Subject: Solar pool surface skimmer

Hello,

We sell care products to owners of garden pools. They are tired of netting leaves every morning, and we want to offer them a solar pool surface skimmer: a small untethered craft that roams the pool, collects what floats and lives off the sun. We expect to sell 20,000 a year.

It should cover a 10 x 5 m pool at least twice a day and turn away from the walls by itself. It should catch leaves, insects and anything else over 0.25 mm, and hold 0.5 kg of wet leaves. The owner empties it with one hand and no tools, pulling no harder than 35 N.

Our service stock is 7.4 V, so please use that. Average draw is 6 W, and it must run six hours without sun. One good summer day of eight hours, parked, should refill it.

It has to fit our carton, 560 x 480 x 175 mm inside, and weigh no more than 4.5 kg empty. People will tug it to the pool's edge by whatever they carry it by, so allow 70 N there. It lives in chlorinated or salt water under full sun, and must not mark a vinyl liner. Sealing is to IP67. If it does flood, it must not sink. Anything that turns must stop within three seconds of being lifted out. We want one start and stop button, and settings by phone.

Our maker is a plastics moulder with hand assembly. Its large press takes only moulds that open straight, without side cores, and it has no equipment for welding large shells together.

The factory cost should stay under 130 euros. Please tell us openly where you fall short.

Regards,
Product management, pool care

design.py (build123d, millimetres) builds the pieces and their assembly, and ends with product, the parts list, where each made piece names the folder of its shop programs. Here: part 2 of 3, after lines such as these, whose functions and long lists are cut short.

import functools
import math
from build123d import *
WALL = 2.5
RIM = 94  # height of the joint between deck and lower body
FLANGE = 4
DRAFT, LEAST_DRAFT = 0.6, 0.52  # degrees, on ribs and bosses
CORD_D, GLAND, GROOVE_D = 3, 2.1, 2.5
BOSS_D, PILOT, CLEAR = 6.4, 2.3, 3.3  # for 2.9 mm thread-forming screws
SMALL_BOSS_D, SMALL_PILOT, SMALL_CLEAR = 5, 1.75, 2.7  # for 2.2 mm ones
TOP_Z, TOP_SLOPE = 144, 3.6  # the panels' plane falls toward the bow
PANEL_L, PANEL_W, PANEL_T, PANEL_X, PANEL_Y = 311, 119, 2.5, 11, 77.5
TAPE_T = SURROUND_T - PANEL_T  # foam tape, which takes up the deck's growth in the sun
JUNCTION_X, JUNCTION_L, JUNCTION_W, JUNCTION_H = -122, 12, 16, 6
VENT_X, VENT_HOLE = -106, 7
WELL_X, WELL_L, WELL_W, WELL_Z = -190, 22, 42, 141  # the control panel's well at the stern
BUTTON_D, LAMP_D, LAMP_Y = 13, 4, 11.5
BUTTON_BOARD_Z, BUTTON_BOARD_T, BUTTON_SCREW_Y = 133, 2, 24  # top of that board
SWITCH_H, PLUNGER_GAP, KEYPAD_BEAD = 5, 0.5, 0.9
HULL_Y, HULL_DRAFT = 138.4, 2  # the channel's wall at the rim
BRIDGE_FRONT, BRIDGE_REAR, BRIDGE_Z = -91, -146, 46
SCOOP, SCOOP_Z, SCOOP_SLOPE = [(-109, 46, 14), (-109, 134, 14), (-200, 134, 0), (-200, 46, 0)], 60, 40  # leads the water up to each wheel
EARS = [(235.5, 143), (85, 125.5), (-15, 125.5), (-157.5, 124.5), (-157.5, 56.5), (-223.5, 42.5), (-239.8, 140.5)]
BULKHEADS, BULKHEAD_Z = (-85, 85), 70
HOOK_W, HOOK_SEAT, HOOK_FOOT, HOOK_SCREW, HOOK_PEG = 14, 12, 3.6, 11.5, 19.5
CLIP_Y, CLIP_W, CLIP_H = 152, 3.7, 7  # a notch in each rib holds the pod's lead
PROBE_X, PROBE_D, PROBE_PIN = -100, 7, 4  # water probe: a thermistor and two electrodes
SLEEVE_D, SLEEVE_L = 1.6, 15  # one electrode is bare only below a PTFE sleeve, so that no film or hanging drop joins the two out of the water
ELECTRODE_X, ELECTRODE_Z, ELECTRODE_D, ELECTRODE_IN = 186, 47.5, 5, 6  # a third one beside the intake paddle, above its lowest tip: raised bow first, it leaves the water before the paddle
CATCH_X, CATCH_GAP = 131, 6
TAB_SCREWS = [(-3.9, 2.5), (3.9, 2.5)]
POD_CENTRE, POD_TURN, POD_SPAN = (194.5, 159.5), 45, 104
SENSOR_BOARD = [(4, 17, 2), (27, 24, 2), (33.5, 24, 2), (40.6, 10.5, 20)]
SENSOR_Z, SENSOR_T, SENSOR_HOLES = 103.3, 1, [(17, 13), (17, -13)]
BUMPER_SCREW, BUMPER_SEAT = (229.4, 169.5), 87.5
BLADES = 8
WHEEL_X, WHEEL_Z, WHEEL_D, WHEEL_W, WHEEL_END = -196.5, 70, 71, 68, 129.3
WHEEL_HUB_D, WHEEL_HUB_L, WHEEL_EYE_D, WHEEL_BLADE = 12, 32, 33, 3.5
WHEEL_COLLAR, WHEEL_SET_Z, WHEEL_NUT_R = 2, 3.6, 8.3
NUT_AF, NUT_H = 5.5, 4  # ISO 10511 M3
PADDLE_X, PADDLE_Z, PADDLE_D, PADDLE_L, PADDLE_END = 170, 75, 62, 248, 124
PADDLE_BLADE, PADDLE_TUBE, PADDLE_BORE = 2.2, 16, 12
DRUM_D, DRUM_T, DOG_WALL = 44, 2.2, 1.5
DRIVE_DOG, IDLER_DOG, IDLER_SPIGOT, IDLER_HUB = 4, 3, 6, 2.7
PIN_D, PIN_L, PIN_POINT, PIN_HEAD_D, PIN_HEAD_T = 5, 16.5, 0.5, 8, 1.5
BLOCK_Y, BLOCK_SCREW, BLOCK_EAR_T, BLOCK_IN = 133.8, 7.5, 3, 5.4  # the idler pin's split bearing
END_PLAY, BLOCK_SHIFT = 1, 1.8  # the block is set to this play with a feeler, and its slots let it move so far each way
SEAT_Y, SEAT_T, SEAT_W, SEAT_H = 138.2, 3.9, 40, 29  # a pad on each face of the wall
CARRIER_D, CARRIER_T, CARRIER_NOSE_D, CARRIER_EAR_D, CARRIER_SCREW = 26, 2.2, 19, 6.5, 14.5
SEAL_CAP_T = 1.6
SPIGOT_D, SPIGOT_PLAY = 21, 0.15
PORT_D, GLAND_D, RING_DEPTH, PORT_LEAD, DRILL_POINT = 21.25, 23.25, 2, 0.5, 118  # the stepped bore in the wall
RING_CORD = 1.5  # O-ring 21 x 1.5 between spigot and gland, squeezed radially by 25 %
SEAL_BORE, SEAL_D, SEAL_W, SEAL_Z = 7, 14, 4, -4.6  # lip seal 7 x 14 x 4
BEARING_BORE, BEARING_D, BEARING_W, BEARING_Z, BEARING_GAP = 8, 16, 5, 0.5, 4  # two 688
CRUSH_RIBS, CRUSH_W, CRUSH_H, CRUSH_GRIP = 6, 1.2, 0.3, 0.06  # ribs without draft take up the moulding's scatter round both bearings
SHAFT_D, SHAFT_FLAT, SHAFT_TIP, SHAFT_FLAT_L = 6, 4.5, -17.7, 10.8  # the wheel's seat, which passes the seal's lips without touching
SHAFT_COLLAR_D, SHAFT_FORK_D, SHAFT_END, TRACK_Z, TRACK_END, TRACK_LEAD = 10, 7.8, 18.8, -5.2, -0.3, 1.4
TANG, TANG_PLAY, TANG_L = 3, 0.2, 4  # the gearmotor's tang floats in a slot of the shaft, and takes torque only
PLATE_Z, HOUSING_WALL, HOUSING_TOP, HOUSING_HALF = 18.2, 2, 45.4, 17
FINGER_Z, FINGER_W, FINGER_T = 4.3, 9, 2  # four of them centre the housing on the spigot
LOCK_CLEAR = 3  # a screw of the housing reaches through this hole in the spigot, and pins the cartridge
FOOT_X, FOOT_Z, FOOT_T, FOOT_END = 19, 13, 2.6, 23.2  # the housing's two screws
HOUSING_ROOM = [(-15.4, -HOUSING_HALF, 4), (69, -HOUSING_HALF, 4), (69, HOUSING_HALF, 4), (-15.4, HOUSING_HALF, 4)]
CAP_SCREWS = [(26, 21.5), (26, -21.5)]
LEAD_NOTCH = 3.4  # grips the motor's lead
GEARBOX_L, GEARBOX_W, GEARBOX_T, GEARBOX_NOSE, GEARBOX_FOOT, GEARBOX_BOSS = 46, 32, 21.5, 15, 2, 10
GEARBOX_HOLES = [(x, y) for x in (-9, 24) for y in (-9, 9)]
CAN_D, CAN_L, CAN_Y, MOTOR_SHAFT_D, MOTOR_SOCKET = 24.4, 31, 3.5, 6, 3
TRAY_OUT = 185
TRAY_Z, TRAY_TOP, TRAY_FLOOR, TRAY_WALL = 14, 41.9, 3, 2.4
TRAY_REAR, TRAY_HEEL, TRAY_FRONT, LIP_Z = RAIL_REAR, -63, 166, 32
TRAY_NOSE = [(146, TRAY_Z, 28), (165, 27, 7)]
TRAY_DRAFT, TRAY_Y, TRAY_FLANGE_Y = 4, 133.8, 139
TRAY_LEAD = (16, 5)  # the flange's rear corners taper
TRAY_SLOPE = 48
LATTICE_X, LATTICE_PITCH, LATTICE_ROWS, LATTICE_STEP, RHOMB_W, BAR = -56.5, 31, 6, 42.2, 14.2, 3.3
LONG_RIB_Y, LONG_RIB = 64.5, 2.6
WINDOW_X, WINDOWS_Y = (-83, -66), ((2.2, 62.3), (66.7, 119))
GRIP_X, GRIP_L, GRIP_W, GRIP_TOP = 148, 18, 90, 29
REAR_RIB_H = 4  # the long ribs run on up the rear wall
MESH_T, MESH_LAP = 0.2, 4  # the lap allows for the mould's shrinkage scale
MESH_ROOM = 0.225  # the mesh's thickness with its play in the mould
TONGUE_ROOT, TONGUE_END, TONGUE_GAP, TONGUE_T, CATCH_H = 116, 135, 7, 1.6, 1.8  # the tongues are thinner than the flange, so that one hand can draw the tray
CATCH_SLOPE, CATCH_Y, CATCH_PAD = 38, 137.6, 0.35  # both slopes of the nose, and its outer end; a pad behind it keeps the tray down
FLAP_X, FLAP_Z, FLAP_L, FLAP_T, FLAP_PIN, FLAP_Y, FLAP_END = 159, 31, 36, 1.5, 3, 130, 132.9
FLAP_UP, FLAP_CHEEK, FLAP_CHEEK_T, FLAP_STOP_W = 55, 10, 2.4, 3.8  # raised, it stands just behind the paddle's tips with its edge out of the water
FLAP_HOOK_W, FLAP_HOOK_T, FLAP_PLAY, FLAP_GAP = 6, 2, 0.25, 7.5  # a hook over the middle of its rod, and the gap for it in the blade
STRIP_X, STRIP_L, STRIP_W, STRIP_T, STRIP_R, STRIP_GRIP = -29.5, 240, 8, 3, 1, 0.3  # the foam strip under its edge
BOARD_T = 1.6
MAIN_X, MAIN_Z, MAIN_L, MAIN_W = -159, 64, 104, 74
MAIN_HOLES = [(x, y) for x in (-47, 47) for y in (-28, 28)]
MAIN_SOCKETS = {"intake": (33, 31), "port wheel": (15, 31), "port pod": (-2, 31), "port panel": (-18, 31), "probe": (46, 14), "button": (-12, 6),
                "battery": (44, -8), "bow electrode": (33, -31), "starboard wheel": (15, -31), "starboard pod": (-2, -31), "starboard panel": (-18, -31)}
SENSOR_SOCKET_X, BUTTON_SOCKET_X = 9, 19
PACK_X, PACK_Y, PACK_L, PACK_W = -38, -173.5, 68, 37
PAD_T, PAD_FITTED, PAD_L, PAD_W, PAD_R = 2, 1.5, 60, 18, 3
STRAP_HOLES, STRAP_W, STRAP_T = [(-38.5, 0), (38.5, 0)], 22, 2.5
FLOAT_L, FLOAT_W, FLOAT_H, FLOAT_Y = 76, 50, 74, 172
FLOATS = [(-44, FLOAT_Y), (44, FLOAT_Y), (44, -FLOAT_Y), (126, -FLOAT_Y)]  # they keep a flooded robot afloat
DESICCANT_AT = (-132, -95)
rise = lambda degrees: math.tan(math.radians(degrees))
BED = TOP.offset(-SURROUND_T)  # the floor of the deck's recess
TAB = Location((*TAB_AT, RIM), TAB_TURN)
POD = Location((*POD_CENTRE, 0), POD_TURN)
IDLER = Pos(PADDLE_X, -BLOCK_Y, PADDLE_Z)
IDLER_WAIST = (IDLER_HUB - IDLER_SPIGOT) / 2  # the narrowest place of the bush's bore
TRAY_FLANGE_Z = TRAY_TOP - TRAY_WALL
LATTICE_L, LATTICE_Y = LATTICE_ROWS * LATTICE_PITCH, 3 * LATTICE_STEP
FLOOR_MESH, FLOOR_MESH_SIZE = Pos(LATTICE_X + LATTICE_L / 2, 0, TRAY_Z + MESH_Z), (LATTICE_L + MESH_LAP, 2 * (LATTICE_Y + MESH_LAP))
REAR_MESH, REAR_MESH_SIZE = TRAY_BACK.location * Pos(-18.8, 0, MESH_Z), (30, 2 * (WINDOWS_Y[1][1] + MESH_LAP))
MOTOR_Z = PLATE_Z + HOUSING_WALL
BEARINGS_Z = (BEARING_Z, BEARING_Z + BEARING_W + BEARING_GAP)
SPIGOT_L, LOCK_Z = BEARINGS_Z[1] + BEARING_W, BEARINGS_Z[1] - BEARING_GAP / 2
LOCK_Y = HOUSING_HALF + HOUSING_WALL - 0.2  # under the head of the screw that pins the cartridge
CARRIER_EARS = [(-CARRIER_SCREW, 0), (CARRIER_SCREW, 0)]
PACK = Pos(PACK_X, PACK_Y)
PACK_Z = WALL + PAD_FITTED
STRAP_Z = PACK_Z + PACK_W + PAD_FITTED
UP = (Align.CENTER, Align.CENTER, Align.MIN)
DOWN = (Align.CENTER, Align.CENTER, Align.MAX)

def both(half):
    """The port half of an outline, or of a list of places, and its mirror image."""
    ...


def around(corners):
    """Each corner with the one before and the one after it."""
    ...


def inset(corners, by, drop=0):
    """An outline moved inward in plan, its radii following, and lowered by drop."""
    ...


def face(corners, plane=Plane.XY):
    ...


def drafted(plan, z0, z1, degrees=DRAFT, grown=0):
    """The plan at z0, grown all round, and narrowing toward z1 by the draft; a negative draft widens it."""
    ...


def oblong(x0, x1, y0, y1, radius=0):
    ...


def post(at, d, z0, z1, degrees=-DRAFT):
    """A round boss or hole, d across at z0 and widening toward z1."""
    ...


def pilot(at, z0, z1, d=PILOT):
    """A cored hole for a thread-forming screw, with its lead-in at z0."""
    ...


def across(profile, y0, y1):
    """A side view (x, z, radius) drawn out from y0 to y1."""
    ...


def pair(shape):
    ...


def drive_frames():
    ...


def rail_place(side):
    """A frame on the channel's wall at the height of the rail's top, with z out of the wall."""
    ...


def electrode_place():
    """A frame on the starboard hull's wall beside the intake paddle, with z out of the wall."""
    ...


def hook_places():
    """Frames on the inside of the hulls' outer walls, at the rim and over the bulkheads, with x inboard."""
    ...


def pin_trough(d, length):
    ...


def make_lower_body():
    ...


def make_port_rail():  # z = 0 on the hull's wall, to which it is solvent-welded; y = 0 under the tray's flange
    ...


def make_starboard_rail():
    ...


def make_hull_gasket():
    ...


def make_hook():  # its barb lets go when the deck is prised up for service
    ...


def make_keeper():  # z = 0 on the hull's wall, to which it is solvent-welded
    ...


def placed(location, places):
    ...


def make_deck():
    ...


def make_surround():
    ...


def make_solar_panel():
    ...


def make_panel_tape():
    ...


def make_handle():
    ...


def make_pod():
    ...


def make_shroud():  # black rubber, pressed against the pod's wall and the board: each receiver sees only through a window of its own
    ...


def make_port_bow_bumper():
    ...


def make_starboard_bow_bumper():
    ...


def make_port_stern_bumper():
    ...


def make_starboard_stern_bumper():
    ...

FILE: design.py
def make_keypad():  # sealing mat with the start button and two lamp lenses; z = 0 on its board
    top = WELL_Z - WALL - BUTTON_BOARD_Z
    mat = oblong(-WELL_L / 2 - 1, WELL_L / 2 + 1, -WELL_W / 2 + 3, WELL_W / 2 - 3, 7)
    with BuildPart() as part:
        add(drafted(mat, 0, top, 1))
        add(drafted(mat, 0, top - 1.2, 1, -2), mode=Mode.SUBTRACT)
        add(drafted(mat, top - 0.5, top + KEYPAD_BEAD, 0, -0.5) - drafted(mat, top - 0.5, top + KEYPAD_BEAD, 0, -1.7))
        add(post((0, 0), BUTTON_D, top - 0.5, top + WALL + 2, 2))
        fillet(edges().group_by(Axis.Z)[-1], 1.5)
        add(post((0, 0), BUTTON_D - 3, top - 2, top + WALL + 0.5, 2) - post((0, 0), 4, SWITCH_H + PLUNGER_GAP, top + WALL + 1), mode=Mode.SUBTRACT)
        add([post(at, LAMP_D, top - 0.5, top + WALL + 0.3, 1) for at in both([(0, LAMP_Y)])])
    return part.part


# ---------------------------------------------------------------- tray
def tray_profile(under=0):
    """The tray's side view, so far above its underside."""
    top = TRAY_TOP + 10
    return inset([(TRAY_HEEL - (top - TRAY_Z) / rise(TRAY_SLOPE), top, 0), (TRAY_HEEL, TRAY_Z, 0), *TRAY_NOSE, (TRAY_FRONT + 0.5, top, 0)], under)


def tray_body(under=0):
    wall = under * TRAY_WALL / TRAY_FLOOR
    sides = drafted(oblong(-120, 180, -TRAY_Y, TRAY_Y), TRAY_TOP, TRAY_Z - 1, TRAY_DRAFT, -wall)
    return across(tray_profile(under), -150, 150) & sides


GRIP = oblong(GRIP_X - GRIP_L / 2, GRIP_X + GRIP_L / 2, -GRIP_W / 2, GRIP_W / 2, 1.5)


def tray_mouth(reach=1):
    half = TRAY_Y - TRAY_WALL - 1.5
    return drafted(oblong(TRAY_FRONT - 6, TRAY_FRONT + reach, -half, half), LIP_Z, TRAY_TOP + 1, -2)


def grip_pocket(grown=0):
    return drafted(GRIP, TRAY_Z - 1, GRIP_TOP - TRAY_WALL + grown, 2, grown)


def lattice():
    """The floor's openings: columns of rhombs, every other one half a pitch on, with slanted fields between them."""
    half = LATTICE_PITCH / 2
    with BuildSketch(Plane.XY.offset(TRAY_Z)) as sketch:
        cells = []
        for column in range(-3, 4):
            y = column * LATTICE_STEP
            for row in range(2 * LATTICE_ROWS + 1):
                x = LATTICE_X + row * half
                wide = (row + column) % 2  # a rhomb of this column is at its widest here
                if wide:
                    cells.append([(x - half, y, 0), (x, y - RHOMB_W, 0), (x + half, y, 0), (x, y + RHOMB_W, 0)])
                if column < 3 and row < 2 * LATTICE_ROWS:
                    here, there = y + wide * RHOMB_W, y + (1 - wide) * RHOMB_W
                    cells.append([(x, here, 0), (x + half, there, 0), (x + half, there + LATTICE_STEP - RHOMB_W, 0), (x, here + LATTICE_STEP - RHOMB_W, 0)])
        add([face(inset(cell, BAR / 2)) for cell in cells])
        with Locations((LATTICE_X + LATTICE_L / 2, 0)):
            Rectangle(LATTICE_L - BAR + 0.2, 2 * LATTICE_Y, mode=Mode.INTERSECT)
            Rectangle(BAR, 2 * LATTICE_Y + 2, mode=Mode.SUBTRACT)
            with Locations((0, 0), *both([(0, LONG_RIB_Y)])):
                Rectangle(LATTICE_L, LONG_RIB, mode=Mode.SUBTRACT)
    return sketch.sketch


def rear_windows():
    """Four windows in the rear wall, each with a cross."""
    x0, x1 = WINDOW_X
    with BuildSketch(Plane.XY.offset(TRAY_Z)) as sketch:
        for y0, y1 in [*WINDOWS_Y, *((-b, -a) for a, b in WINDOWS_Y)]:
            frame = inset(oblong(x0, x1, y0, y1), -1)
            add([face(inset([a, b, ((x0 + x1) / 2, (y0 + y1) / 2, 0)], 1)) for _, a, b in around(frame)])
    return sketch.sketch


def mesh(size):
    with BuildPart() as part:
        Box(*size, MESH_T, align=UP)
    return part.part


def make_floor_mesh():
    return mesh(FLOOR_MESH_SIZE)


def make_rear_mesh():
    return mesh(REAR_MESH_SIZE)


def flap_bores():
    return pair(Solid.make_cylinder(FLAP_PIN / 2 + FLAP_PLAY, 40, Plane((FLAP_X, FLAP_Y - 0.5, FLAP_Z), z_dir=(0, 1, 0))))


def hook_window():
    """The way by which the mould's steel reaches the underside of the flap's hook, through the front of the finger recess."""
    rod, roof = FLAP_PIN / 2 + FLAP_PLAY, GRIP_TOP - TRAY_WALL
    blade = drafted(oblong(GRIP_X, FLAP_X + 1.2, -FLAP_HOOK_W / 2 - 0.2, FLAP_HOOK_W / 2 + 0.2), FLAP_Z + rod, TRAY_Z, -DRAFT)
    return blade - drafted(oblong(GRIP_X - 2, FLAP_X - rod - 0.1, -FLAP_HOOK_W, FLAP_HOOK_W), roof, TRAY_TOP, -DRAFT)


@functools.cache
def tray_moulding():
    rod = FLAP_PIN / 2 + FLAP_PLAY
    with BuildPart() as part:
        add(tray_body())
        with BuildSketch(Plane.XY.offset(TRAY_FLANGE_Z)):
            add(face(both([(TRAY_FRONT - 8, TRAY_Y - 2, 0), (TRAY_FRONT - 12, TRAY_FLANGE_Y, 3), (TRAY_REAR + TRAY_LEAD[0], TRAY_FLANGE_Y, 20), (TRAY_REAR, TRAY_FLANGE_Y - TRAY_LEAD[1], 2)])))
        extrude(amount=TRAY_WALL)
        add(tray_body(TRAY_FLOOR) - grip_pocket(TRAY_WALL), mode=Mode.SUBTRACT)
        add(drafted(GRIP, TRAY_Z + 2, GRIP_TOP - 3, -1, TRAY_WALL - 0.7) & tray_body(1))
        add(grip_pocket(), mode=Mode.SUBTRACT)
        add(tray_mouth(), mode=Mode.SUBTRACT)
        # ribs up the rear wall
        rib = [(TRAY_HEEL + 1, TRAY_Z, 0), (TRAY_HEEL - REAR_RIB_H / 2, TRAY_Z, 2), (TRAY_REAR + 1, TRAY_FLANGE_Z - REAR_RIB_H / 2, 2), (TRAY_REAR + 1, TRAY_FLANGE_Z + 1, 0), (TRAY_REAR + 9, TRAY_FLANGE_Z + 1, 0)]
        for y in (-LONG_RIB_Y, 0, LONG_RIB_Y):
            add(across(rib, y - 2, y + 2) & drafted(oblong(-120, 0, y - LONG_RIB / 2 + 0.2, y + LONG_RIB / 2 - 0.2), TRAY_TOP, TRAY_Z - 1))
        # a sprung catch in each flange, ahead of a pad that runs close under the hull's step
        pad = [(TONGUE_ROOT - 20, TRAY_TOP - 0.5, 0), (TONGUE_ROOT + 1, TRAY_TOP - 0.5, 0), (TONGUE_ROOT - 2, TRAY_TOP + CATCH_PAD, 0), (TONGUE_ROOT - 12, TRAY_TOP + CATCH_PAD, 0)]
        add(pair(across(pad, TRAY_Y + 1.6, TRAY_FLANGE_Y - 0.5)))
        slit = [(TONGUE_ROOT, TRAY_Y + 0.1, 0.4), (TONGUE_END + TONGUE_GAP, TRAY_Y + 0.1, 0), (TONGUE_END + TONGUE_GAP, 145, 0), (TONGUE_END, 145, 0), (TONGUE_END, TRAY_Y + 1.3, 0), (TONGUE_ROOT, TRAY_Y + 1.3, 0.4)]
        add(pair(drafted(slit, TRAY_FLANGE_Z - 1, TRAY_TOP + 1, 0)), mode=Mode.SUBTRACT)
        over, root = TRAY_FLANGE_Z + TONGUE_T, TONGUE_ROOT - 0.2
        thinned = [(root, over, 0.4), (TONGUE_END + 1, over, 0), (TONGUE_END + 1, TRAY_TOP + 1, 0), (root, TRAY_TOP + 1, 0)]
        add(pair(across(thinned, TRAY_Y + 0.7, TRAY_FLANGE_Y + 1)), mode=Mode.SUBTRACT)
        nose = CATCH_GAP / 2 - 0.2
        barb = [(CATCH_X - nose, TRAY_FLANGE_Z, 0), (CATCH_X - nose + CATCH_H / rise(CATCH_SLOPE), TRAY_FLANGE_Z - CATCH_H, 0.8),
                (CATCH_X + nose - CATCH_H / rise(CATCH_SLOPE), TRAY_FLANGE_Z - CATCH_H, 0.8), (CATCH_X + nose, TRAY_FLANGE_Z, 0)]
        add(pair(across(barb, TRAY_Y + 1.3, CATCH_Y)))
        # the flap's pivots, the hook over its rod, its rest and its stops
        add(flap_bores(), mode=Mode.SUBTRACT)
        add(drafted(oblong(FLAP_X - rod - FLAP_HOOK_T, FLAP_X + 1, -FLAP_HOOK_W / 2, FLAP_HOOK_W / 2), GRIP_TOP - 1, FLAP_Z + rod + FLAP_HOOK_T, 1))
        add(hook_window(), mode=Mode.SUBTRACT)
        add(pair(across(oblong(GRIP_X - 3, GRIP_X - 1, GRIP_TOP - 1, FLAP_Z), GRIP_W / 2 - 12, GRIP_W / 2 - 4)))
        stop = drafted(oblong(FLAP_X + rod, TRAY_FRONT, FLAP_Y - FLAP_STOP_W, TRAY_Y), TRAY_TOP, TRAY_Z, -DRAFT)
        add(pair(stop & tray_body(1)))
        # openings
        extrude(lattice(), amount=TRAY_FLOOR + 0.5, dir=(0, 0, 1), mode=Mode.SUBTRACT)
        extrude(rear_windows(), amount=TRAY_TOP, dir=(0, 0, 1), mode=Mode.SUBTRACT)
    return part.part


def make_tray():
    with BuildPart() as part:
        add(tray_moulding())
        for place, size in ((FLOOR_MESH, FLOOR_MESH_SIZE), (REAR_MESH, REAR_MESH_SIZE)):  # the room of the mesh that is moulded in
            with Locations(place * Pos(Z=MESH_T / 2)):
                Box(*size, MESH_ROOM, mode=Mode.SUBTRACT)
    return part.part


def make_flap():  # the inflow presses it down; when that stops, it floats up through the surface and closes the mouth
    heel = FLAP_PIN / 2 + FLAP_PLAY - 0.05
    lean = Rot(Y=-FLAP_UP)  # the cheeks' faces stand upright at the tray's stops
    (x0, _, z0), (x1, _, z1) = ((lean * Pos(x, 0, z)).position for x, z in ((heel - 0.25, 0), (heel, FLAP_CHEEK)))
    with BuildPart() as part:
        with BuildSketch():
            add(face(oblong(-FLAP_L, 0, -FLAP_Y, FLAP_Y, 0.5)))
            Rectangle(FLAP_GAP, FLAP_HOOK_W + 4, align=(Align.MAX, Align.CENTER), mode=Mode.SUBTRACT)
        extrude(amount=FLAP_T)
        Cylinder(FLAP_PIN / 2, 2 * FLAP_END, rotation=(90, 0, 0))
        chamfer(edges().filter_by(GeomType.CIRCLE).filter_by(lambda e: abs(e.center().Y) > FLAP_END - 0.1), 0.5)
        cheek = across([(x0, z0, 0), (x1, z1, 0.5), (x1 - FLAP_CHEEK, FLAP_T / 2, 0), (x0, FLAP_T / 2, 0)], FLAP_Y - FLAP_STOP_W, FLAP_Y)
        add(pair(cheek & drafted(oblong(-FLAP_L, FLAP_L, FLAP_Y - 0.4 - FLAP_CHEEK_T, FLAP_Y - 0.4), 0, FLAP_CHEEK, 1)))
        pocket = oblong(STRIP_X - STRIP_W / 2, STRIP_X + STRIP_W / 2, -STRIP_L / 2, STRIP_L / 2, STRIP_R)
        add(drafted(pocket, 0, -STRIP_T + 0.5, 1, 1 - STRIP_GRIP) - drafted(pocket, 0, -STRIP_T, 0, -STRIP_GRIP))
    return part.part


def make_flap_float():  # closed-cell foam, squeezed into the flap's pocket
    with BuildPart() as part:
        with BuildSketch():
            RectangleRounded(STRIP_W, STRIP_L, STRIP_R)
        extrude(amount=STRIP_T)
    return part.part


# ---------------------------------------------------------------- rotors; z along the shaft, toward the hull that drives them
def flatted_bore(z0, depth):
    """Takes the output shaft, whose flat faces +y; it tapers to the shaft's size from the mouth at z0, which has a lead-in."""
    play = depth * rise(DRAFT)
    with BuildPart() as part:
        add(post((0, 0), SHAFT_D + 2 * play, z0, z0 - depth, DRAFT))
        add(drafted(oblong(-SHAFT_D, SHAFT_D, -SHAFT_D, SHAFT_FLAT - SHAFT_D / 2 + play), z0, z0 - depth), mode=Mode.INTERSECT)
        add(post((0, 0), SHAFT_D + 1, z0, z0 - 0.5, 45))
    return part.part


def set_screw_hole():
    return Solid.make_cylinder(1.6, WHEEL_D / 2 + 5, Plane((0, 1, -WHEEL_SET_Z), z_dir=(0, 1, 0)))


def make_wheel():
    tip, eye, fall = WHEEL_D / 2, WHEEL_EYE_D / 2, WHEEL_W * rise(LEAST_DRAFT)
    with BuildPart() as blade:
        with BuildSketch(Plane.XZ):
            add(face([(WHEEL_HUB_D / 2 - 1.5, 0, 0), (tip + fall / 2, 0, 3), (tip - fall / 2, -WHEEL_W, 3), (eye + fall / 2, -WHEEL_W, 1.5), (eye, -WHEEL_HUB_L, 1.5), (WHEEL_HUB_D / 2 - 1.5, -WHEEL_HUB_L, 0)]))
        extrude(amount=WHEEL_BLADE, both=True)
        add(drafted(oblong(0, WHEEL_D, -WHEEL_BLADE / 2, WHEEL_BLADE / 2), 0, -WHEEL_W, LEAST_DRAFT), mode=Mode.INTERSECT)
    with BuildPart() as part:
        add(post((0, 0), WHEEL_HUB_D, 0, -WHEEL_HUB_L, DRAFT))
        add(post((0, 0), WHEEL_HUB_D, 0, WHEEL_COLLAR, 2))
        with PolarLocations(0, BLADES, 180 / BLADES):
            add(blade.part)
        # a lug with a pocket for the set screw's lock nut
        floor = -WHEEL_SET_Z - NUT_AF * 0.59
        add(drafted(oblong(-NUT_AF / 2 - 2, NUT_AF / 2 + 2, 0, WHEEL_NUT_R + 3), 0, floor - 1.8))
        add(drafted(oblong(-NUT_AF / 2 - 0.05, NUT_AF / 2 + 0.05, WHEEL_NUT_R - NUT_H - 0.1, WHEEL_NUT_R), floor, WHEEL_COLLAR + 1, -DRAFT), mode=Mode.SUBTRACT)
        depth = WHEEL_END + WHEEL_COLLAR - SEAT_Y - SHAFT_TIP
        add(flatted_bore(WHEEL_COLLAR, depth), mode=Mode.SUBTRACT)
        add(post((0, 0), WHEEL_HUB_D - 5.5, WHEEL_COLLAR - depth - 2, -WHEEL_HUB_L - 1), mode=Mode.SUBTRACT)
        add(set_screw_hole(), mode=Mode.SUBTRACT)
    return part.part


def paddle_section():
    with BuildSketch() as sketch:
        Circle(PADDLE_TUBE / 2)
        with PolarLocations(PADDLE_D / 4 + 1, BLADES):
            SlotOverall(PADDLE_D / 2 - 2, PADDLE_BLADE)
        fillet(vertices().filter_by(lambda v: math.hypot(v.X, v.Y) < PADDLE_TUBE / 2 + 0.1), 1.5)
        Circle(PADDLE_BORE / 2, mode=Mode.SUBTRACT)
    return sketch.sketch


def make_paddle():
    with BuildPart() as part:
        extrude(paddle_section(), amount=-PADDLE_L)
    return part.part


def dog_drum(height):
    """An end cap of the intake paddle: a disc with a hollow dog between each two blades."""
    def dog(under):
        with BuildSketch() as sketch:
            Circle(DRUM_D / 2 - under)
            Circle(PADDLE_TUBE / 2 + 2 + under, mode=Mode.SUBTRACT)
            with PolarLocations(0, BLADES // 2, 0, 180):
                Rectangle(DRUM_D + 2, PADDLE_BLADE + 0.4 + 2 * under, mode=Mode.SUBTRACT)
        return sketch.faces()
    with BuildPart() as part:
        Cylinder(DRUM_D / 2, DRUM_T, align=UP)
        extrude(dog(0), amount=height, dir=(0, 0, -1), taper=1)
        extrude([f.moved(Pos(Z=DRUM_T)) for f in dog(DOG_WALL)], amount=DRUM_T + height - DOG_WALL, dir=(0, 0, -1), taper=1, mode=Mode.SUBTRACT)
    return part.part


def spigot(length):
    """Centres an end cap in the paddle's bore. The shoulder of the shaft's flat and the idler block keep both caps in it."""
    pin = post((0, 0), PADDLE_BORE - 0.15, 0, -length, DRAFT)
    return pin.chamfer(0.5, None, pin.edges().group_by(Axis.Z)[0])


def make_coupling():
    hub = WHEEL_END + WHEEL_COLLAR - PADDLE_END
    with BuildPart() as part:
        add(dog_drum(DRIVE_DOG))
        add(post((0, 0), DRUM_D, DRUM_T, WHEEL_END - PADDLE_END, 1) - post((0, 0), DRUM_D - 2 * DOG_WALL + 0.4, DRUM_T, hub, -1))
        add(post((0, 0), PADDLE_BORE, 0, hub, 1))
        add(spigot(DRIVE_DOG - 0.7))
        add(flatted_bore(hub, WHEEL_END + WHEEL_COLLAR - SEAT_Y - SHAFT_TIP), mode=Mode.SUBTRACT)
    return part.part


def make_idler_bush():
    with BuildPart() as part:
        add(dog_drum(IDLER_DOG))
        add(post((0, 0), PADDLE_BORE - 1, 0, IDLER_HUB, 1))
        add(spigot(IDLER_SPIGOT))
        add([post((0, 0), PIN_D - 0.1, IDLER_WAIST, end, -LEAST_DRAFT) for end in (-IDLER_SPIGOT, IDLER_HUB)], mode=Mode.SUBTRACT)  # grips the pin from end to end
        add(post((0, 0), PIN_D + 0.6, -IDLER_SPIGOT, 0.4 - IDLER_SPIGOT, 45), mode=Mode.SUBTRACT)
    return part.part


def make_idler_block():  # lower half of the pin's bearing, and the paddle's thrust face; with it off, the paddle slides off its dogs and drops out
    r, thrust = BOSS_D / 2, BLOCK_Y - (PADDLE_L - PADDLE_END) - IDLER_HUB - END_PLAY
    with BuildPart() as part:
        add(drafted(oblong(-BLOCK_SCREW - r - 1, BLOCK_SCREW + r + 1, -r, BLOCK_IN, 1.5), 0, -BLOCK_EAR_T, 1))
        add(drafted(oblong(-4.4, 4.4, 0.2 - r, thrust), 0, -PIN_D, DRAFT))
        add(pin_trough(PIN_D + 0.3, 3 * thrust), mode=Mode.SUBTRACT)
        with BuildSketch():
            for x in (-BLOCK_SCREW, BLOCK_SCREW):
                SlotCenterPoint((x, -r), (x, BLOCK_SHIFT), CLEAR)
        extrude(amount=-BLOCK_EAR_T, mode=Mode.SUBTRACT)
    return part.part


def make_idler_pin():  # knurled under its head
    with BuildPart() as part:
        Cylinder(PIN_D / 2, PIN_L, align=DOWN)
        chamfer(edges().group_by(Axis.Z)[0], PIN_POINT)
        Cylinder(PIN_HEAD_D / 2, PIN_HEAD_T, align=UP)
    return part.part


# ---------------------------------------------------------------- drive unit
def shaft_profile():
    """(radius, z) from the tip: wheel's seat, seal's track, a journal each side of the collar, and the forked end."""
    seat, track, journal, collar, fork = (d / 2 for d in (SHAFT_D, SEAL_BORE, BEARING_BORE, SHAFT_COLLAR_D, SHAFT_FORK_D))
    return [(seat - 0.6, SHAFT_TIP), (seat, SHAFT_TIP + 1), (seat, TRACK_Z - TRACK_LEAD), (track, TRACK_Z), (track, TRACK_END), (journal, BEARING_Z),
            (journal, BEARING_Z + BEARING_W), (collar, BEARING_Z + BEARING_W), (collar, BEARINGS_Z[1]), (journal, BEARINGS_Z[1]),
            (journal, SPIGOT_L), (fork, SPIGOT_L + 0.3), (fork, SHAFT_END - 0.4), (fork - 0.4, SHAFT_END)]


def make_output_shaft():
    with BuildPart() as part:
        with BuildSketch(Plane.XZ):
            Polygon((0, SHAFT_TIP), *shaft_profile(), (0, SHAFT_END), align=None)
        revolve(axis=Axis.Z)
        with Locations((0, SHAFT_FLAT - SHAFT_D / 2, SHAFT_TIP)):
            Box(SHAFT_D, SHAFT_D, SHAFT_FLAT_L, align=(Align.CENTER, Align.MIN, Align.MIN), mode=Mode.SUBTRACT)
        with Locations((0, 0, SHAFT_END)):
            Box(TANG + TANG_PLAY, SHAFT_COLLAR_D, TANG_L, align=DOWN, mode=Mode.SUBTRACT)
    return part.part


def eared(z0, z1):
    """The outline that the carrier's nose and the seal's cap share."""
    with BuildPart() as part:
        add(post((0, 0), CARRIER_NOSE_D, z0, z1, 1))
        add(drafted(oblong(-CARRIER_SCREW - CARRIER_EAR_D / 2, CARRIER_SCREW + CARRIER_EAR_D / 2, -CARRIER_EAR_D / 2, CARRIER_EAR_D / 2, CARRIER_EAR_D / 2 - 0.2), z0, z1, 1))
    return part.part


def lock_hole(d, y):
    """Along y from that height, between the two bearings."""
    return Solid.make_cylinder(d / 2, 50, Plane((0, y, LOCK_Z), z_dir=(0, 1, 0)))


def bearing_seat():
    """The room of both bearings: a drafted bore with crush ribs along it."""
    with BuildPart() as part:
        add(post((0, 0), BEARING_D + 2 * CRUSH_H, BEARING_Z, SPIGOT_L, -LEAST_DRAFT))
        with PolarLocations(0, CRUSH_RIBS):
            add(drafted(oblong(0, BEARING_D, -CRUSH_W / 2, CRUSH_W / 2), BEARING_Z, SPIGOT_L), mode=Mode.SUBTRACT)
        with Locations((0, 0, BEARING_Z)):
            Cylinder((BEARING_D - CRUSH_GRIP) / 2, SPIGOT_L - BEARING_Z, align=UP)
    return part.part


def make_seal_carrier():
    with BuildPart() as part:
        add(post((0, 0), SPIGOT_D, 0, SPIGOT_L, LEAST_DRAFT))
        chamfer(edges().group_by(Axis.Z)[-1], 0.7)
        add([post((0, 0), CARRIER_D, 0, -CARRIER_T, 2), eared(0, SEAL_Z)])
        add([pilot(at, SEAL_Z, 0, SMALL_PILOT) for at in CARRIER_EARS], mode=Mode.SUBTRACT)
        # the seal goes in from the channel and the bearings from the hull, each to its side of a shoulder
        add([post((0, 0), SEAL_D - 0.1, SEAL_Z + SEAL_W, SEAL_Z, -LEAST_DRAFT), post((0, 0), SEAL_D + 0.5, SEAL_Z, SEAL_Z + 0.6, 30),
             post((0, 0), SEAL_D - 1.8, BEARING_Z, SEAL_Z), bearing_seat(), post((0, 0), BEARING_D + 1.2, SPIGOT_L, SPIGOT_L - 1.2, 30)], mode=Mode.SUBTRACT)
        add(lock_hole(LOCK_CLEAR, BEARING_D / 2 - 1), mode=Mode.SUBTRACT)
    return part.part


def make_seal_cap():  # keeps the seal in and hair out; z = 0 on the carrier's nose
    with BuildPart() as part:
        add(eared(0, -SEAL_CAP_T))
        Cylinder(SEAL_BORE / 2 + 0.3, SEAL_CAP_T, align=DOWN, mode=Mode.SUBTRACT)
        with Locations(*CARRIER_EARS):
            Cylinder(SMALL_CLEAR / 2 - 0.1, SEAL_CAP_T, align=DOWN, mode=Mode.SUBTRACT)
    return part.part


def housing_foot(end):
    return drafted(oblong(-end, end, 0.05 - FOOT_T / 2, FOOT_T / 2 - 0.05), FINGER_Z, HOUSING_TOP, -LEAST_DRAFT)


def over_gusset():
    """The foot that overhangs the housing's nose runs up to its rim as a gusset; this is the room behind it."""
    nose = HOUSING_ROOM[0][0] - HOUSING_WALL - 0.4
    return housing_foot(2 * FOOT_END) & across([(-FOOT_END, PLATE_Z, 0), (nose, HOUSING_TOP, 0), (-FOOT_END - 5, HOUSING_TOP, 0), (-FOOT_END - 5, PLATE_Z, 0)], -FOOT_T, FOOT_T)


def make_motor_housing():  # serves either way up
    top, step = PLATE_Z + 0.5, SPIGOT_L + 0.2
    rib = lambda x, y: drafted(oblong(-x, x, -y, y), FINGER_Z, top, -LEAST_DRAFT)
    with BuildPart() as mount:
        # four fingers between the gearbox's screws centre on the spigot, and step in behind the inner bearing
        add(post((0, 0), SPIGOT_D + 2 * FINGER_T, FINGER_Z, top) & (rib(SPIGOT_D, FINGER_W / 2) + rib(FINGER_W / 2, SPIGOT_D)))
        add([housing_foot(FOOT_END) - over_gusset(), rib(BOSS_D / 2 - 0.3, LOCK_Y - 0.05)])
        add([post((0, 0), SPIGOT_D + SPIGOT_PLAY, 0, step, LEAST_DRAFT), post((0, 0), SPIGOT_D + 1, FINGER_Z, FINGER_Z + 0.6, 45)], mode=Mode.SUBTRACT)
        add(post((0, 0), BEARING_D - 2.4, FINGER_Z, MOTOR_Z, DRAFT), mode=Mode.SUBTRACT)
        with BuildSketch(Plane.XZ):
            for x in (-FOOT_X, FOOT_X):
                SlotCenterPoint((x, FINGER_Z), (x, FOOT_Z + 0.3), CLEAR)
        extrude(amount=FOOT_T, both=True, mode=Mode.SUBTRACT)
    with BuildPart() as part:
        add(drafted(HOUSING_ROOM, PLATE_Z, HOUSING_TOP, -DRAFT, HOUSING_WALL))
        add([post(at, BOSS_D, PLATE_Z, HOUSING_TOP) for at in CAP_SCREWS])
        add(mount.part)
        add(drafted(HOUSING_ROOM, MOTOR_Z, HOUSING_TOP + 1, -DRAFT), mode=Mode.SUBTRACT)
        add(pair(lock_hole(PILOT + 0.1, BEARING_D / 2)), mode=Mode.SUBTRACT)
        add([pilot(at, HOUSING_TOP, MOTOR_Z + 2, PILOT + 0.1) for at in CAP_SCREWS], mode=Mode.SUBTRACT)
        with BuildSketch(Plane.XY.offset(PLATE_Z)):
            Circle(GEARBOX_BOSS / 2 + 0.05)
            with Locations(*GEARBOX_HOLES):
                Circle(1.7)
        extrude(amount=HOUSING_WALL, mode=Mode.SUBTRACT)
        add(lead_notch(), mode=Mode.SUBTRACT)
    return part.part

def lead_notch():
    end = HOUSING_ROOM[1][0]
    return drafted(oblong(end - 4, end + 5, CAN_Y - LEAD_NOTCH / 2, CAN_Y + LEAD_NOTCH / 2), HOUSING_TOP - 15, HOUSING_TOP + 1, -2)


def make_motor_cap():  # z = 0 on the housing
    with BuildPart() as part:
        with BuildSketch():
            add(face(inset(HOUSING_ROOM, -HOUSING_WALL - 0.3)))
            with Locations(*CAP_SCREWS):
                Circle(BOSS_D / 2 + 0.3)
                Circle(CLEAR / 2, mode=Mode.SUBTRACT)
        extrude(amount=HOUSING_WALL)
        add(drafted(HOUSING_ROOM, 0, -1.5, 8, 0.15) - drafted(HOUSING_ROOM, 0, -1.5, -2, -1.2))
    return part.part


def make_gearmotor():  # z = 0 on its feet
    middle = GEARBOX_FOOT + GEARBOX_T / 2
    end = GEARBOX_L - GEARBOX_NOSE
    with BuildPart() as part:
        with BuildSketch(Plane.XY.offset(GEARBOX_FOOT)):
            add(face(oblong(-GEARBOX_NOSE, end, -GEARBOX_W / 2, GEARBOX_W / 2, 4)))
        extrude(amount=GEARBOX_T)
        with Locations(*GEARBOX_HOLES):
            Cylinder(3.5, GEARBOX_FOOT, align=UP)
            Cylinder(1.5, 6, align=UP, mode=Mode.SUBTRACT)
        with Locations((0, 0, -1)):
            Cylinder(GEARBOX_BOSS / 2, GEARBOX_FOOT + 1, align=UP)
            Cylinder(MOTOR_SHAFT_D / 2 + 0.03, GEARBOX_T, align=UP, mode=Mode.SUBTRACT)
        with BuildSketch(Plane.YZ.offset(end)):
            with Locations((CAN_Y, middle)):
                Circle(CAN_D / 2)
        extrude(amount=CAN_L)
        fillet(edges().group_by(Axis.X)[-1], 1)
        with Locations((end + CAN_L, CAN_Y, middle)):
            Box(2 * MOTOR_SOCKET, 10, 5)
    return part.part


def make_gearmotor_shaft():  # with its worm wheel's journal
    root = SHAFT_END + 0.3 - MOTOR_Z
    with BuildPart() as part:
        with Locations((0, 0, root - TANG_L)):
            Cylinder(MOTOR_SHAFT_D / 2 - 0.01, GEARBOX_T - 1.1 - root + TANG_L, align=UP)
            with GridLocations(TANG + MOTOR_SHAFT_D, 0, 2, 1):
                Box(MOTOR_SHAFT_D, 2 * MOTOR_SHAFT_D, TANG_L, align=UP, mode=Mode.SUBTRACT)
        chamfer(edges().filter_by(GeomType.LINE).group_by(Axis.Z)[0], 0.4)
    return part.part


# ---------------------------------------------------------------- electrics and fittings
def board(outline, holes, d, thickness=BOARD_T):
    with BuildPart() as part:
        with BuildSketch():
            add(face(outline))
            with Locations(*holes):
                Circle(d / 2, mode=Mode.SUBTRACT)
        extrude(amount=thickness)
    return part.part


MAIN_BOARD = oblong(-MAIN_L / 2, MAIN_L / 2, -MAIN_W / 2, MAIN_W / 2, 6)
BUTTON_BOARD, BUTTON_HOLES = oblong(-13, 24, -BUTTON_SCREW_Y - 4, BUTTON_SCREW_Y + 4, 3), both([(0, BUTTON_SCREW_Y)])


def make_main_board():
    return board(MAIN_BOARD, MAIN_HOLES, 3.2)


def make_sensor_board():
    return board(both(SENSOR_BOARD), SENSOR_HOLES, SMALL_CLEAR, SENSOR_T)


def make_button_board():
    return board(BUTTON_BOARD, BUTTON_HOLES, SMALL_CLEAR, BUTTON_BOARD_T)


def make_battery_pack():
    with BuildPart() as part:
        with BuildSketch(Plane.YZ):
            with Locations((0, PACK_W / 2)):
                RectangleRounded(PACK_W, PACK_W, PACK_W / 4)
        extrude(amount=PACK_L / 2, both=True)
    return part.part


def make_battery_pad():
    with BuildPart() as part:
        with BuildSketch():
            RectangleRounded(PAD_L, PAD_W, PAD_R)
        extrude(amount=PAD_T)
    return part.part


def make_battery_strap():
    with BuildPart() as part:
        with BuildSketch():
            RectangleRounded(2 * STRAP_HOLES[1][0] + 8, STRAP_W, 5)
            with Locations(*STRAP_HOLES):
                Circle(CLEAR / 2, mode=Mode.SUBTRACT)
        extrude(amount=STRAP_T)
        add(pair(drafted(oblong(-PACK_L / 2 - 5, PACK_L / 2 + 5, STRAP_W / 2 - 4, STRAP_W / 2 - 2.4), STRAP_T, STRAP_T + 5, 1)))
    return part.part


def make_float():
    with BuildPart() as part:
        add(drafted(oblong(-FLOAT_L / 2, FLOAT_L / 2, -FLOAT_W / 2, FLOAT_W / 2, 6), 0, FLOAT_H, -1.2))
        fillet(edges().group_by(Axis.Z)[0], 4)
    return part.part


def make_desiccant():
    with BuildPart() as part:
        Box(16, 40, 8, align=UP)
        fillet(edges(), 2.5)
    return part.part


def make_water_probe():
    with BuildPart() as part:
        Cylinder(PROBE_D / 2 - 0.1, 14, align=UP)
        fillet(edges().group_by(Axis.Z)[0], 0.6)
        with Locations((0, -PROBE_D / 4)):
            Cylinder(SLEEVE_D / 2, SLEEVE_L, align=DOWN)
        with Locations((0, PROBE_D / 4), (0, -PROBE_D / 4, -SLEEVE_L)):
            Cylinder(0.5, PROBE_PIN, align=DOWN)
    return part.part


def make_bow_electrode():  # z = 0 on the hull's wall, into which it is glued from inside
    with BuildPart() as part:
        with Locations((0, 0, -WALL)):
            Cylinder(ELECTRODE_D / 2 - 0.1, WALL + 0.6, align=UP)
            Cylinder(ELECTRODE_D / 2 + 2, 1.5, align=DOWN)
            Cylinder(ELECTRODE_D / 2 - 0.5, ELECTRODE_IN, align=DOWN)
    return part.part


def make_vent():
    with BuildPart() as part:
        Cylinder(6.35, 0.4, align=DOWN)
    return part.part


# ---------------------------------------------------------------- standard parts
def tube(bore, outside, width):
    with BuildPart() as part:
        with BuildSketch():
            Circle(outside / 2)
            Circle(bore / 2, mode=Mode.SUBTRACT)
        extrude(amount=width)
    return part.part


def make_lock_nut():
    with BuildPart() as part:
        with BuildSketch():
            RegularPolygon(NUT_AF / 2, 6, major_radius=False)
        extrude(amount=2.4)
        Cylinder(NUT_AF / 2 - 0.2, NUT_H, align=UP)
        Cylinder(1.5, NUT_H, align=UP, mode=Mode.SUBTRACT)
    return part.part


def make_lip_seal():
    with BuildPart() as part:
        with BuildSketch(Plane.XZ):
            inner, outer = SEAL_BORE / 2, SEAL_D / 2
            Polygon((inner, 0.6), (inner + 1, 0.6), (inner + 1, 2.6), (outer - 1, 2.6), (outer - 1, 0), (outer, 0), (outer, SEAL_W), (inner, SEAL_W), (inner, 3.4), (inner + 0.4, 2.4), (inner, 1.2), align=None)
        revolve(axis=Axis.Z)
    return part.part


def make_o_ring(bore, cord):
    with BuildPart() as part:
        Torus((bore + cord) / 2, cord / 2)
    return part.part


def make_pan_screw(d, length, head, height, point):
    with BuildPart() as part:
        with BuildSketch(Plane.XZ):
            Polygon((0, -length), (d * (0.1 if point > 1 else 0.38), -length), (d / 2, point - length), (d / 2, 0), (head / 2, 0), (head / 2, height), (0, height), align=None)
            fillet(vertices().group_by(Axis.Y)[-1].sort_by(Axis.X)[-1], height / 2)
        revolve(axis=Axis.Z)
        with Locations((0, 0, height)), PolarLocations(0, 2, 0, 180):
            Box(head * 0.55, d * 0.2, height * 0.55, align=DOWN, mode=Mode.SUBTRACT)
    return part.part


def make_set_screw(length):
    with BuildPart() as part:
        Cylinder(1.5, length, align=DOWN)
        chamfer(edges().group_by(Axis.Z)[0], 0.36)
        with BuildSketch():
            RegularPolygon(0.75, 6, major_radius=False)
        extrude(amount=-1.2, mode=Mode.SUBTRACT)
    return part.part


# ---------------------------------------------------------------- assembly
if __name__ == "__main__":
    lower_body, deck, gasket, surround, panel, handle, pod, keypad = make_lower_body(), make_deck(), make_hull_gasket(), make_surround(), make_solar_panel(), make_handle(), make_pod(), make_keypad()
    tray, floor_mesh, rear_mesh, flap = make_tray(), make_floor_mesh(), make_rear_mesh(), make_flap()
    flap_float, shroud, seal_cap = make_flap_float(), make_shroud(), make_seal_cap()
    wheel, paddle, coupling, idler_bush, idler_pin, idler_block = make_wheel(), make_paddle(), make_coupling(), make_idler_bush(), make_idler_pin(), make_idler_block()
    hook, keeper, panel_tape = make_hook(), make_keeper(), make_panel_tape()
    shaft, carrier, housing, cap, gearmotor, motor_shaft = make_output_shaft(), make_seal_carrier(), make_motor_housing(), make_motor_cap(), make_gearmotor(), make_gearmotor_shaft()
    main_board, sensor_board, button_board, pack, pad, strap = make_main_board(), make_sensor_board(), make_button_board(), make_battery_pack(), make_battery_pad(), make_battery_strap()
    reserve_float, desiccant, probe, vent = make_float(), make_desiccant(), make_water_probe(), make_vent()
    inner_ring, outer_ring, lip_seal, lock_nut = tube(BEARING_BORE, 10.6, BEARING_W), tube(11, BEARING_D, BEARING_W), make_lip_seal(), make_lock_nut()
    carrier_ring, wheel_set_screw = make_o_ring(SPIGOT_D, RING_CORD), make_set_screw(8)
    short_screw, long_screw = (make_pan_screw(2.9, length, 5.5, 2.4, 2.3) for length in (9.5, 13))
    carrier_screw, small_screw = (make_pan_screw(2.2, length, 4.2, 1.8, 1.8) for length in (6, 9.5))
    motor_screw = make_pan_screw(3, 6, 5.6, 2.4, 0.36)

    # Each motor lies toward the middle of the hull.
    drives = drive_frames()
    housings = [drives[0] * Rot(Z=180), drives[1], drives[2]]
    wheels = [d * Pos(Z=WHEEL_END - SEAT_Y) for d in drives[:2]]
    paddle_place = drives[2] * Pos(Z=PADDLE_END - SEAT_Y)
    pods = [POD, Location((POD_CENTRE[0], -POD_CENTRE[1], 0), -POD_TURN)]
    drawn_out, upward, radial = Pos(X=TRAY_OUT), Rot(X=180), Rot(X=-90)
    bush_place = paddle_place * Pos(Z=-PADDLE_L) * upward
    hooks, panels = list(hook_places()), [BED.location * Pos(PANEL_X, y) for y in (PANEL_Y, -PANEL_Y)]
    on_wall = Plane((0, 0, 0), x_dir=(0, 1, 0), z_dir=(1, 0, rise(HULL_DRAFT))).location

    assembly = Compound(children=[
        Location() * lower_body,  # Lower body-1
        Location() * deck,  # Deck-1
        Pos(Z=RIM - GROOVE_D + CORD_D / 2 + 0.3) * gasket,  # Hull gasket-1
        rail_place(1) * make_port_rail(),  # Port rail-1
        rail_place(-1) * make_starboard_rail(),  # Starboard rail-1
        *[place * Rot(X=90) * hook for place in hooks],  # Deck hook
        *[place * Pos(HOOK_SCREW, 0, HOOK_SEAT - HOOK_FOOT) * upward * long_screw for place in hooks],  # Hook screw
        *[place * on_wall * keeper for place in hooks],  # Hook keeper
        BED.location * surround,  # Panel surround-1
        *[place * panel_tape for place in panels],  # Panel tape
        *[place * Pos(Z=TAPE_T) * panel for place in panels],  # Solar panel
        Location() * handle,  # Handle-1
        *[place * pod for place in pods],  # Sensor pod
        *[place * shroud for place in pods],  # Sensor shroud
        Location() * make_port_bow_bumper(),  # Port bow bumper-1
        Location() * make_starboard_bow_bumper(),  # Starboard bow bumper-1
        Location() * make_port_stern_bumper(),  # Port stern bumper-1
        Location() * make_starboard_stern_bumper(),  # Starboard stern bumper-1
        Pos(WELL_X, 0, BUTTON_BOARD_Z) * keypad,  # Keypad-1
        drawn_out * tray,  # Tray-1
        drawn_out * FLOOR_MESH * floor_mesh,  # Floor mesh-1
        drawn_out * REAR_MESH * rear_mesh,  # Rear mesh-1
        drawn_out * Pos(FLAP_X, 0, FLAP_Z) * flap,  # Flap-1
        drawn_out * Pos(FLAP_X + STRIP_X, 0, FLAP_Z - STRIP_T) * flap_float,  # Flap float-1
        *[place * wheel for place in wheels],  # Stern wheel
        *[place * Pos(0, WHEEL_NUT_R, -WHEEL_SET_Z) * Rot(X=90) * Rot(Z=90) * lock_nut for place in wheels],  # Wheel nut
        *[place * Pos(0, SHAFT_FLAT - SHAFT_D / 2 + 8, -WHEEL_SET_Z) * radial * wheel_set_screw for place in wheels],  # Wheel set screw
        paddle_place * paddle,  # Intake paddle-1
        paddle_place * coupling,  # Paddle coupling-1
        bush_place * idler_bush,  # Idler bush-1
        bush_place * Pos(Z=-IDLER_SPIGOT) * upward * idler_pin,  # Idler pin-1
        IDLER * idler_block,  # Idler block-1
        *[IDLER * Pos(x, 0, -BLOCK_EAR_T) * upward * long_screw for x in (-BLOCK_SCREW, BLOCK_SCREW)],  # Idler screw
        *[place * shaft for place in drives],  # Output shaft
        *[place * carrier for place in drives],  # Seal carrier
        *[place * Pos(Z=z) * inner_ring for place in drives for z in BEARINGS_Z],  # Bearing inner ring
        *[place * Pos(Z=z) * outer_ring for place in drives for z in BEARINGS_Z],  # Bearing outer ring
        *[place * Pos(Z=SEAL_Z) * lip_seal for place in drives],  # Lip seal
        *[place * Pos(Z=SEAL_Z) * seal_cap for place in drives],  # Seal cap
        *[place * Pos(*at, SEAL_Z - SEAL_CAP_T) * upward * carrier_screw for place in drives for at in CARRIER_EARS],  # Carrier screw
        *[place * Pos(Z=RING_DEPTH / 2) * carrier_ring for place in drives],  # Carrier O-ring
        *[place * housing for place in housings],  # Motor housing
        *[place * Pos(0, LOCK_Y, LOCK_Z) * radial * long_screw for place in drives],  # Lock screw
        *[place * Pos(x, FOOT_T / 2, FOOT_Z) * radial * long_screw for place in drives for x in (-FOOT_X, FOOT_X)],  # Housing screw
        *[place * Pos(Z=HOUSING_TOP) * cap for place in housings],  # Motor cap
        *[place * Pos(*at, HOUSING_TOP + HOUSING_WALL) * long_screw for place in housings for at in CAP_SCREWS],  # Cap screw
        *[place * Pos(Z=MOTOR_Z) * gearmotor for place in housings[:2]],  # Wheel gearmotor
        *[place * Pos(Z=MOTOR_Z) * motor_shaft for place in drives[:2]],  # Wheel gearmotor shaft
        housings[2] * Pos(Z=MOTOR_Z) * gearmotor,  # Intake gearmotor-1
        drives[2] * Pos(Z=MOTOR_Z) * motor_shaft,  # Intake gearmotor shaft-1
        *[place * Pos(*at, PLATE_Z) * upward * motor_screw for place in housings for at in GEARBOX_HOLES],  # Motor screw
        Pos(MAIN_X, 0, MAIN_Z) * main_board,  # Main board-1
        *[Pos(MAIN_X + x, y, MAIN_Z + BOARD_T) * long_screw for x, y in MAIN_HOLES],  # Main board screw
        *[place * Pos(Z=SENSOR_Z - SENSOR_T) * sensor_board for place in pods],  # Sensor board
        *[place * Pos(*at, SENSOR_Z - SENSOR_T) * upward * small_screw for place in pods for at in SENSOR_HOLES],  # Sensor board screw
        Pos(WELL_X, 0, BUTTON_BOARD_Z - BUTTON_BOARD_T) * button_board,  # Button board-1
        *[Pos(WELL_X + x, y, BUTTON_BOARD_Z - BUTTON_BOARD_T) * upward * small_screw for x, y in BUTTON_HOLES],  # Button board screw
        PACK * Pos(Z=PACK_Z) * pack,  # Battery pack-1
        *[PACK * Pos(Z=z) * pad for z in (WALL, STRAP_Z - PAD_T)],  # Battery pad
        PACK * Pos(Z=STRAP_Z) * strap,  # Battery strap-1
        *[PACK * Pos(*at, STRAP_Z + STRAP_T) * long_screw for at in STRAP_HOLES],  # Strap screw
        *[Pos(*at, WALL) * reserve_float for at in FLOATS],  # Reserve float
        Pos(*DESICCANT_AT, SCOOP_Z + WALL) * desiccant,  # Desiccant-1
        Pos(PROBE_X, 0, BRIDGE_Z) * probe,  # Water probe-1
        electrode_place() * make_bow_electrode(),  # Bow electrode-1
        BED.location * Pos(VENT_X / math.cos(math.radians(TOP_SLOPE)), 0, -WALL * math.cos(math.radians(TOP_SLOPE))) * vent,  # Vent membrane-1
        *[Pos(x, y, RIM - FLANGE) * upward * long_screw for x, y in both(EARS[:-1])],  # Shell screw
        *[Pos(x, y, RIM - FLANGE) * upward * short_screw for x, y in both(EARS[-1:])],  # Stern screw
        *[Pos(x, y, RIM) * upward * long_screw for x, y in both(placed(TAB, TAB_SCREWS))],  # Handle screw
        *[Pos(x, y, BUMPER_SEAT) * upward * short_screw for x, y in both([BUMPER_SCREW])],  # Bumper screw
    ])

    WHITE, NAVY, BLUE, BLACK, GREY = "#f2f2f0 plastic", "#1b2450 plastic", "#1e96d2 plastic", "#1a1b1d plastic", "#a9aaa8 plastic"
    made = lambda folder, material, finish, **more: {"folder": folder, "material": material, "finish": finish, **more}
    copies = lambda name, count: [f"{name}-{k + 1}" for k in range(count)]
    gearmotor_unit = lambda ratio, rpm: f"brushless DC gear motor 2430 with built-in driver and worm gearbox, 7.4 V 5 W, {ratio}:1, {rpm} rpm"
    gearbox_threads = [{"male": False, "d": 3, "pitch": 0.5, "from": [x, y, 0], "to": [x, y, 6]} for x, y in GEARBOX_HOLES]
    two = lambda name, k: [f"{name}-{2 * k - 1}", f"{name}-{2 * k}"]
    turning = lambda k: [f"Output shaft-{k}", *two("Bearing inner ring", k)]
    sides = ((1, "port", 1), (2, "starboard", -1))
    X, Y, Z = (1, 0, 0), (0, 1, 0), (0, 0, 1)
    put = lambda names, way=None, travel=30: {"put": [names] if isinstance(names, str) else names, **({"from": way, "travel": travel} if way else {})}
    back = lambda way: tuple(-v for v in way)

    def drive_steps(k, side, motor):
        """The motor unit is set on its posts, the cartridge goes in from the channel, and three screws from above fix both."""
        out = (0, side, 0)
        outer, inner = zip(two("Bearing inner ring", k), two("Bearing outer ring", k))
        return [
            {"group": f"motor unit {k}", "steps": [
                put(f"Motor housing-{k}"), put(motor, out, 45), put([f"Motor screw-{4 * k - n}" for n in range(4)], back(out)),
                put(f"Motor cap-{k}", out, 10), put(two("Cap screw", k), out)]},
            {"group": f"spindle {k}", "steps": [put(f"Output shaft-{k}"), put(list(outer), back(out), 25), put(list(inner), out, 12)]},
            {"group": f"cartridge {k}", "steps": [
                put(f"Seal carrier-{k}"), put(f"@spindle {k}", out, 35), put(f"Lip seal-{k}", back(out), 20), put(f"Seal cap-{k}", back(out), 15),
                put(two("Carrier screw", k), back(out), 15), put(f"Carrier O-ring-{k}", out, 20)]},
            put(f"@motor unit {k}", Z, 70), put(f"@cartridge {k}", back(out), 22), put(f"Lock screw-{k}", Z), put(two("Housing screw", k), Z)]

    # Leads leave the main board's sockets upward, cross the bridge and run along the hulls above the floats.
    # Those to the deck have a loop, so that it opens about its stern edge before they are unplugged
    LEAD_Z, SOCKET_Z, MOTOR_LEAD = 98, MAIN_Z + BOARD_T + 7, LEAD_NOTCH + 0.1
    socket = lambda name: (MAIN_X + MAIN_SOCKETS[name][0], MAIN_SOCKETS[name][1])
    lead = lambda d, colour, *points: {"d": d, "finish": f"{colour} rubber", "through": [["hull", list(at), list(way)] for at, way in points]}
    shifted = lambda at, x=0, z=0: (at[0] + x, at[1], at[2] + z)

    def from_socket(name, side, x):
        """Up from a socket, and across the bridge at x."""
        return [((*socket(name), SOCKET_Z), Z), ((x, side * 56, LEAD_Z + 4), (0, side, 0)), ((x, side * 128, LEAD_Z + 4), (0, side, 0))]

    def sensor_lead(name, side, place):
        plug, way = place * Pos(SENSOR_SOCKET_X - 5, 0, SENSOR_Z + 2.5), (place * Pos(1, 0)).position - place.position
        loop = [((-112, side * 95, 110), (0, side, 0)), ((-112, side * 110, 95), back(Z)), ((-111, side * 95, 80), (0, -side, 0)), ((-108, side * 80, 95), Z), ((-108, side * 95, 111), (0, side, 0))]
        clips = [((x, side * CLIP_Y, RIM + HOOK_SEAT + CLIP_H / 2), X) for x in BULKHEADS]
        return lead(3.5, "grey", ((*socket(name), SOCKET_Z), Z), ((-136, side * 34, 110), X), ((-112, side * 58, 110), (0, side, 0)), *loop, ((-104, side * 134, 111), (0, side, 0)), *clips,
                    ((140, side * 149, LEAD_Z + 10), X), ((175, side * 146, LEAD_Z + 9), X), (plug.position, way))

    def motor_lead(name, side, k, x, along_hull=()):
        """Five cores in one sheath, from a socket to the motor's end."""
        end = tuple((housings[k] * Pos(GEARBOX_L - GEARBOX_NOSE + CAN_L + MOTOR_SOCKET, CAN_Y, MOTOR_Z + GEARBOX_FOOT + GEARBOX_T / 2)).position)
        if along_hull:
            last = [*((at, X) for at in along_hull), (shifted(end, -10), X), (end, X)]
        else:
            last = [((x, side * 158, LEAD_Z + 4), (0.3, side, 0)), (shifted(end, 22, 14), back(Z)), (shifted(end, 9), back(X)), (end, back(X))]
        return lead(MOTOR_LEAD, "black", *from_socket(name, side, x), *last)

    def battery_lead(d, colour, y):
        """Plus, minus or the pack's thermistor: up from the pack, over the bulkhead and across the bridge."""
        plug_x, plug_y = socket("battery")
        end, z, beside = PACK_X - PACK_L / 2, PACK_Z + PACK_W / 2, PACK_Y + 19 + y
        return lead(d, colour, ((end, PACK_Y + 13, z + y), back(X)), ((end - 7, beside, z + 16), Z), ((end - 7, beside, BULKHEAD_Z), Z), ((BULKHEADS[0] - 2, beside, BULKHEAD_Z + 8), back(X)),
                    ((-100, -130, BULKHEAD_Z + 4 + y), Y), ((-100, -60, BULKHEAD_Z + 4 + y), Y),
                    ((-106, plug_y + y - 12, SOCKET_Z + 22), (-0.5, 1, 0)), ((plug_x, plug_y + y, SOCKET_Z + 4), back(Z)))

    def panel_lead(name, side):
        junction = BED.location * Pos(JUNCTION_X, side * PANEL_Y, TAPE_T - JUNCTION_H)
        loop = [((-118, side * 93, 128), (0.5, side, 0)), ((-104, side * 114, 126), (0, side, 0)), ((-119, side * 128, 125), back(X)), ((-134, side * 113, 124), (0, -side, 0))]
        return lead(3, "black", (junction.position, back(Z)), *loop, ((-134, side * 54, 121), (0, -side, 0)), ((-152, side * 34, 118), back(X)), ((*socket(name), LEAD_Z), back(Z)), ((*socket(name), SOCKET_Z), back(Z)))

    product = {
        "name": "Solar pool surface skimmer",
        "yearly": 20000,
        "pieces": {
            "Lower body": made("lower_body", "ASA", NAVY),
            "Deck": made("deck", "ASA", WHITE),
            "Deck hook": made("deck_hook", "acetal (POM)", BLACK),
            "Hook keeper": made("hook_keeper", "ASA", NAVY),
            "Port rail": made("port_rail", "ASA", NAVY),
            "Starboard rail": made("starboard_rail", "ASA", NAVY),
            "Panel tape": made("panel_tape", "foam", "dark grey plastic"),
            "Panel surround": made("surround", "ASA", "#28292b plastic"),
            "Handle": made("handle", "ASA", BLUE),
            "Sensor pod": made("pod", "PC", "#5c5e62 plastic"),
            "Sensor shroud": made("shroud", "silicone", "black rubber"),
            "Port bow bumper": made("port_bow_bumper", "TPU", GREY),
            "Starboard bow bumper": made("starboard_bow_bumper", "TPU", GREY),
            "Port stern bumper": made("port_stern_bumper", "TPU", GREY),
            "Starboard stern bumper": made("starboard_stern_bumper", "TPU", GREY),
            "Keypad": made("keypad", "silicone", GREY),
            "Tray": made("tray", "PP", BLACK),
            "Floor mesh": made("floor_mesh", "fabric", "clear"),  # woven polyester with 200 micron openings, drawn as a plain sheet
            "Rear mesh": made("rear_mesh", "fabric", "clear"),
            "Flap": made("flap", "PP", "#303134 plastic", flexible=True),
            "Flap float": made("flap_float", "foam", "#303134 plastic"),
            "Stern wheel": made("wheel", "PP-GF30", BLUE),
            "Intake paddle": made("paddle", "PP", BLUE),
            "Paddle coupling": made("coupling", "PP-GF30", BLACK),
            "Idler bush": made("idler_bush", "PP", BLACK),
            "Idler block": made("idler_block", "HDPE", BLACK),
            "Idler pin": made("idler_pin", "stainless steel 316", "stainless steel"),
            "Output shaft": made("output_shaft", "stainless steel 316", "stainless steel"),
            "Seal carrier": made("seal_carrier", "ASA", NAVY),
            "Seal cap": made("seal_cap", "ASA", NAVY),
            "Motor housing": made("motor_housing", "PA6-GF30", BLACK),
            "Motor cap": made("motor_cap", "PA6-GF30", BLACK),
            "Battery strap": made("battery_strap", "ASA", BLACK),
            "Battery pad": made("battery_pad", "foam", "dark grey plastic"),
            "Reserve float": made("reserve_float", "foam", "white plastic"),
            "Main board": made("main_board", "FR4", "green plastic"),
            "Sensor board": made("sensor_board", "FR4", "green plastic"),
            "Button board": made("button_board", "FR4", "green plastic"),
            "Solar panel": {"bought": "laminated solar panel 311 x 119, 9 V 6 W, potted lead", "finish": "#3a3b41 plastic", "material": "FR4", "grams": 150},
            "Wheel gearmotor": {"bought": gearmotor_unit(25, 220), "finish": "zinc steel", "material": "zinc", "grams": 154, "threads": gearbox_threads},
            "Wheel gearmotor shaft": {"bought": gearmotor_unit(25, 220), "finish": "steel", "material": "steel", "grams": 6},
            "Intake gearmotor": {"bought": gearmotor_unit(75, 73), "finish": "zinc steel", "material": "zinc", "grams": 154, "threads": gearbox_threads},
            "Intake gearmotor shaft": {"bought": gearmotor_unit(75, 73), "finish": "steel", "material": "steel", "grams": 6},
            "Battery pack": {"bought": "lithium-ion battery pack 2S2P 7.4 V 6800 mAh with protection circuit and thermistor", "finish": "#2f6fc4 plastic", "material": "PVC", "grams": 205},
            "Water probe": {"bought": "water conductivity probe with a short and a long PTFE-sleeved stainless pin and a 10k NTC thermistor", "finish": BLACK, "material": "ABS", "grams": 2},
            "Bow electrode": {"bought": "stainless steel 316 stud electrode 5 mm with flange and potted lead", "finish": "stainless steel", "material": "stainless steel 316", "grams": 2},
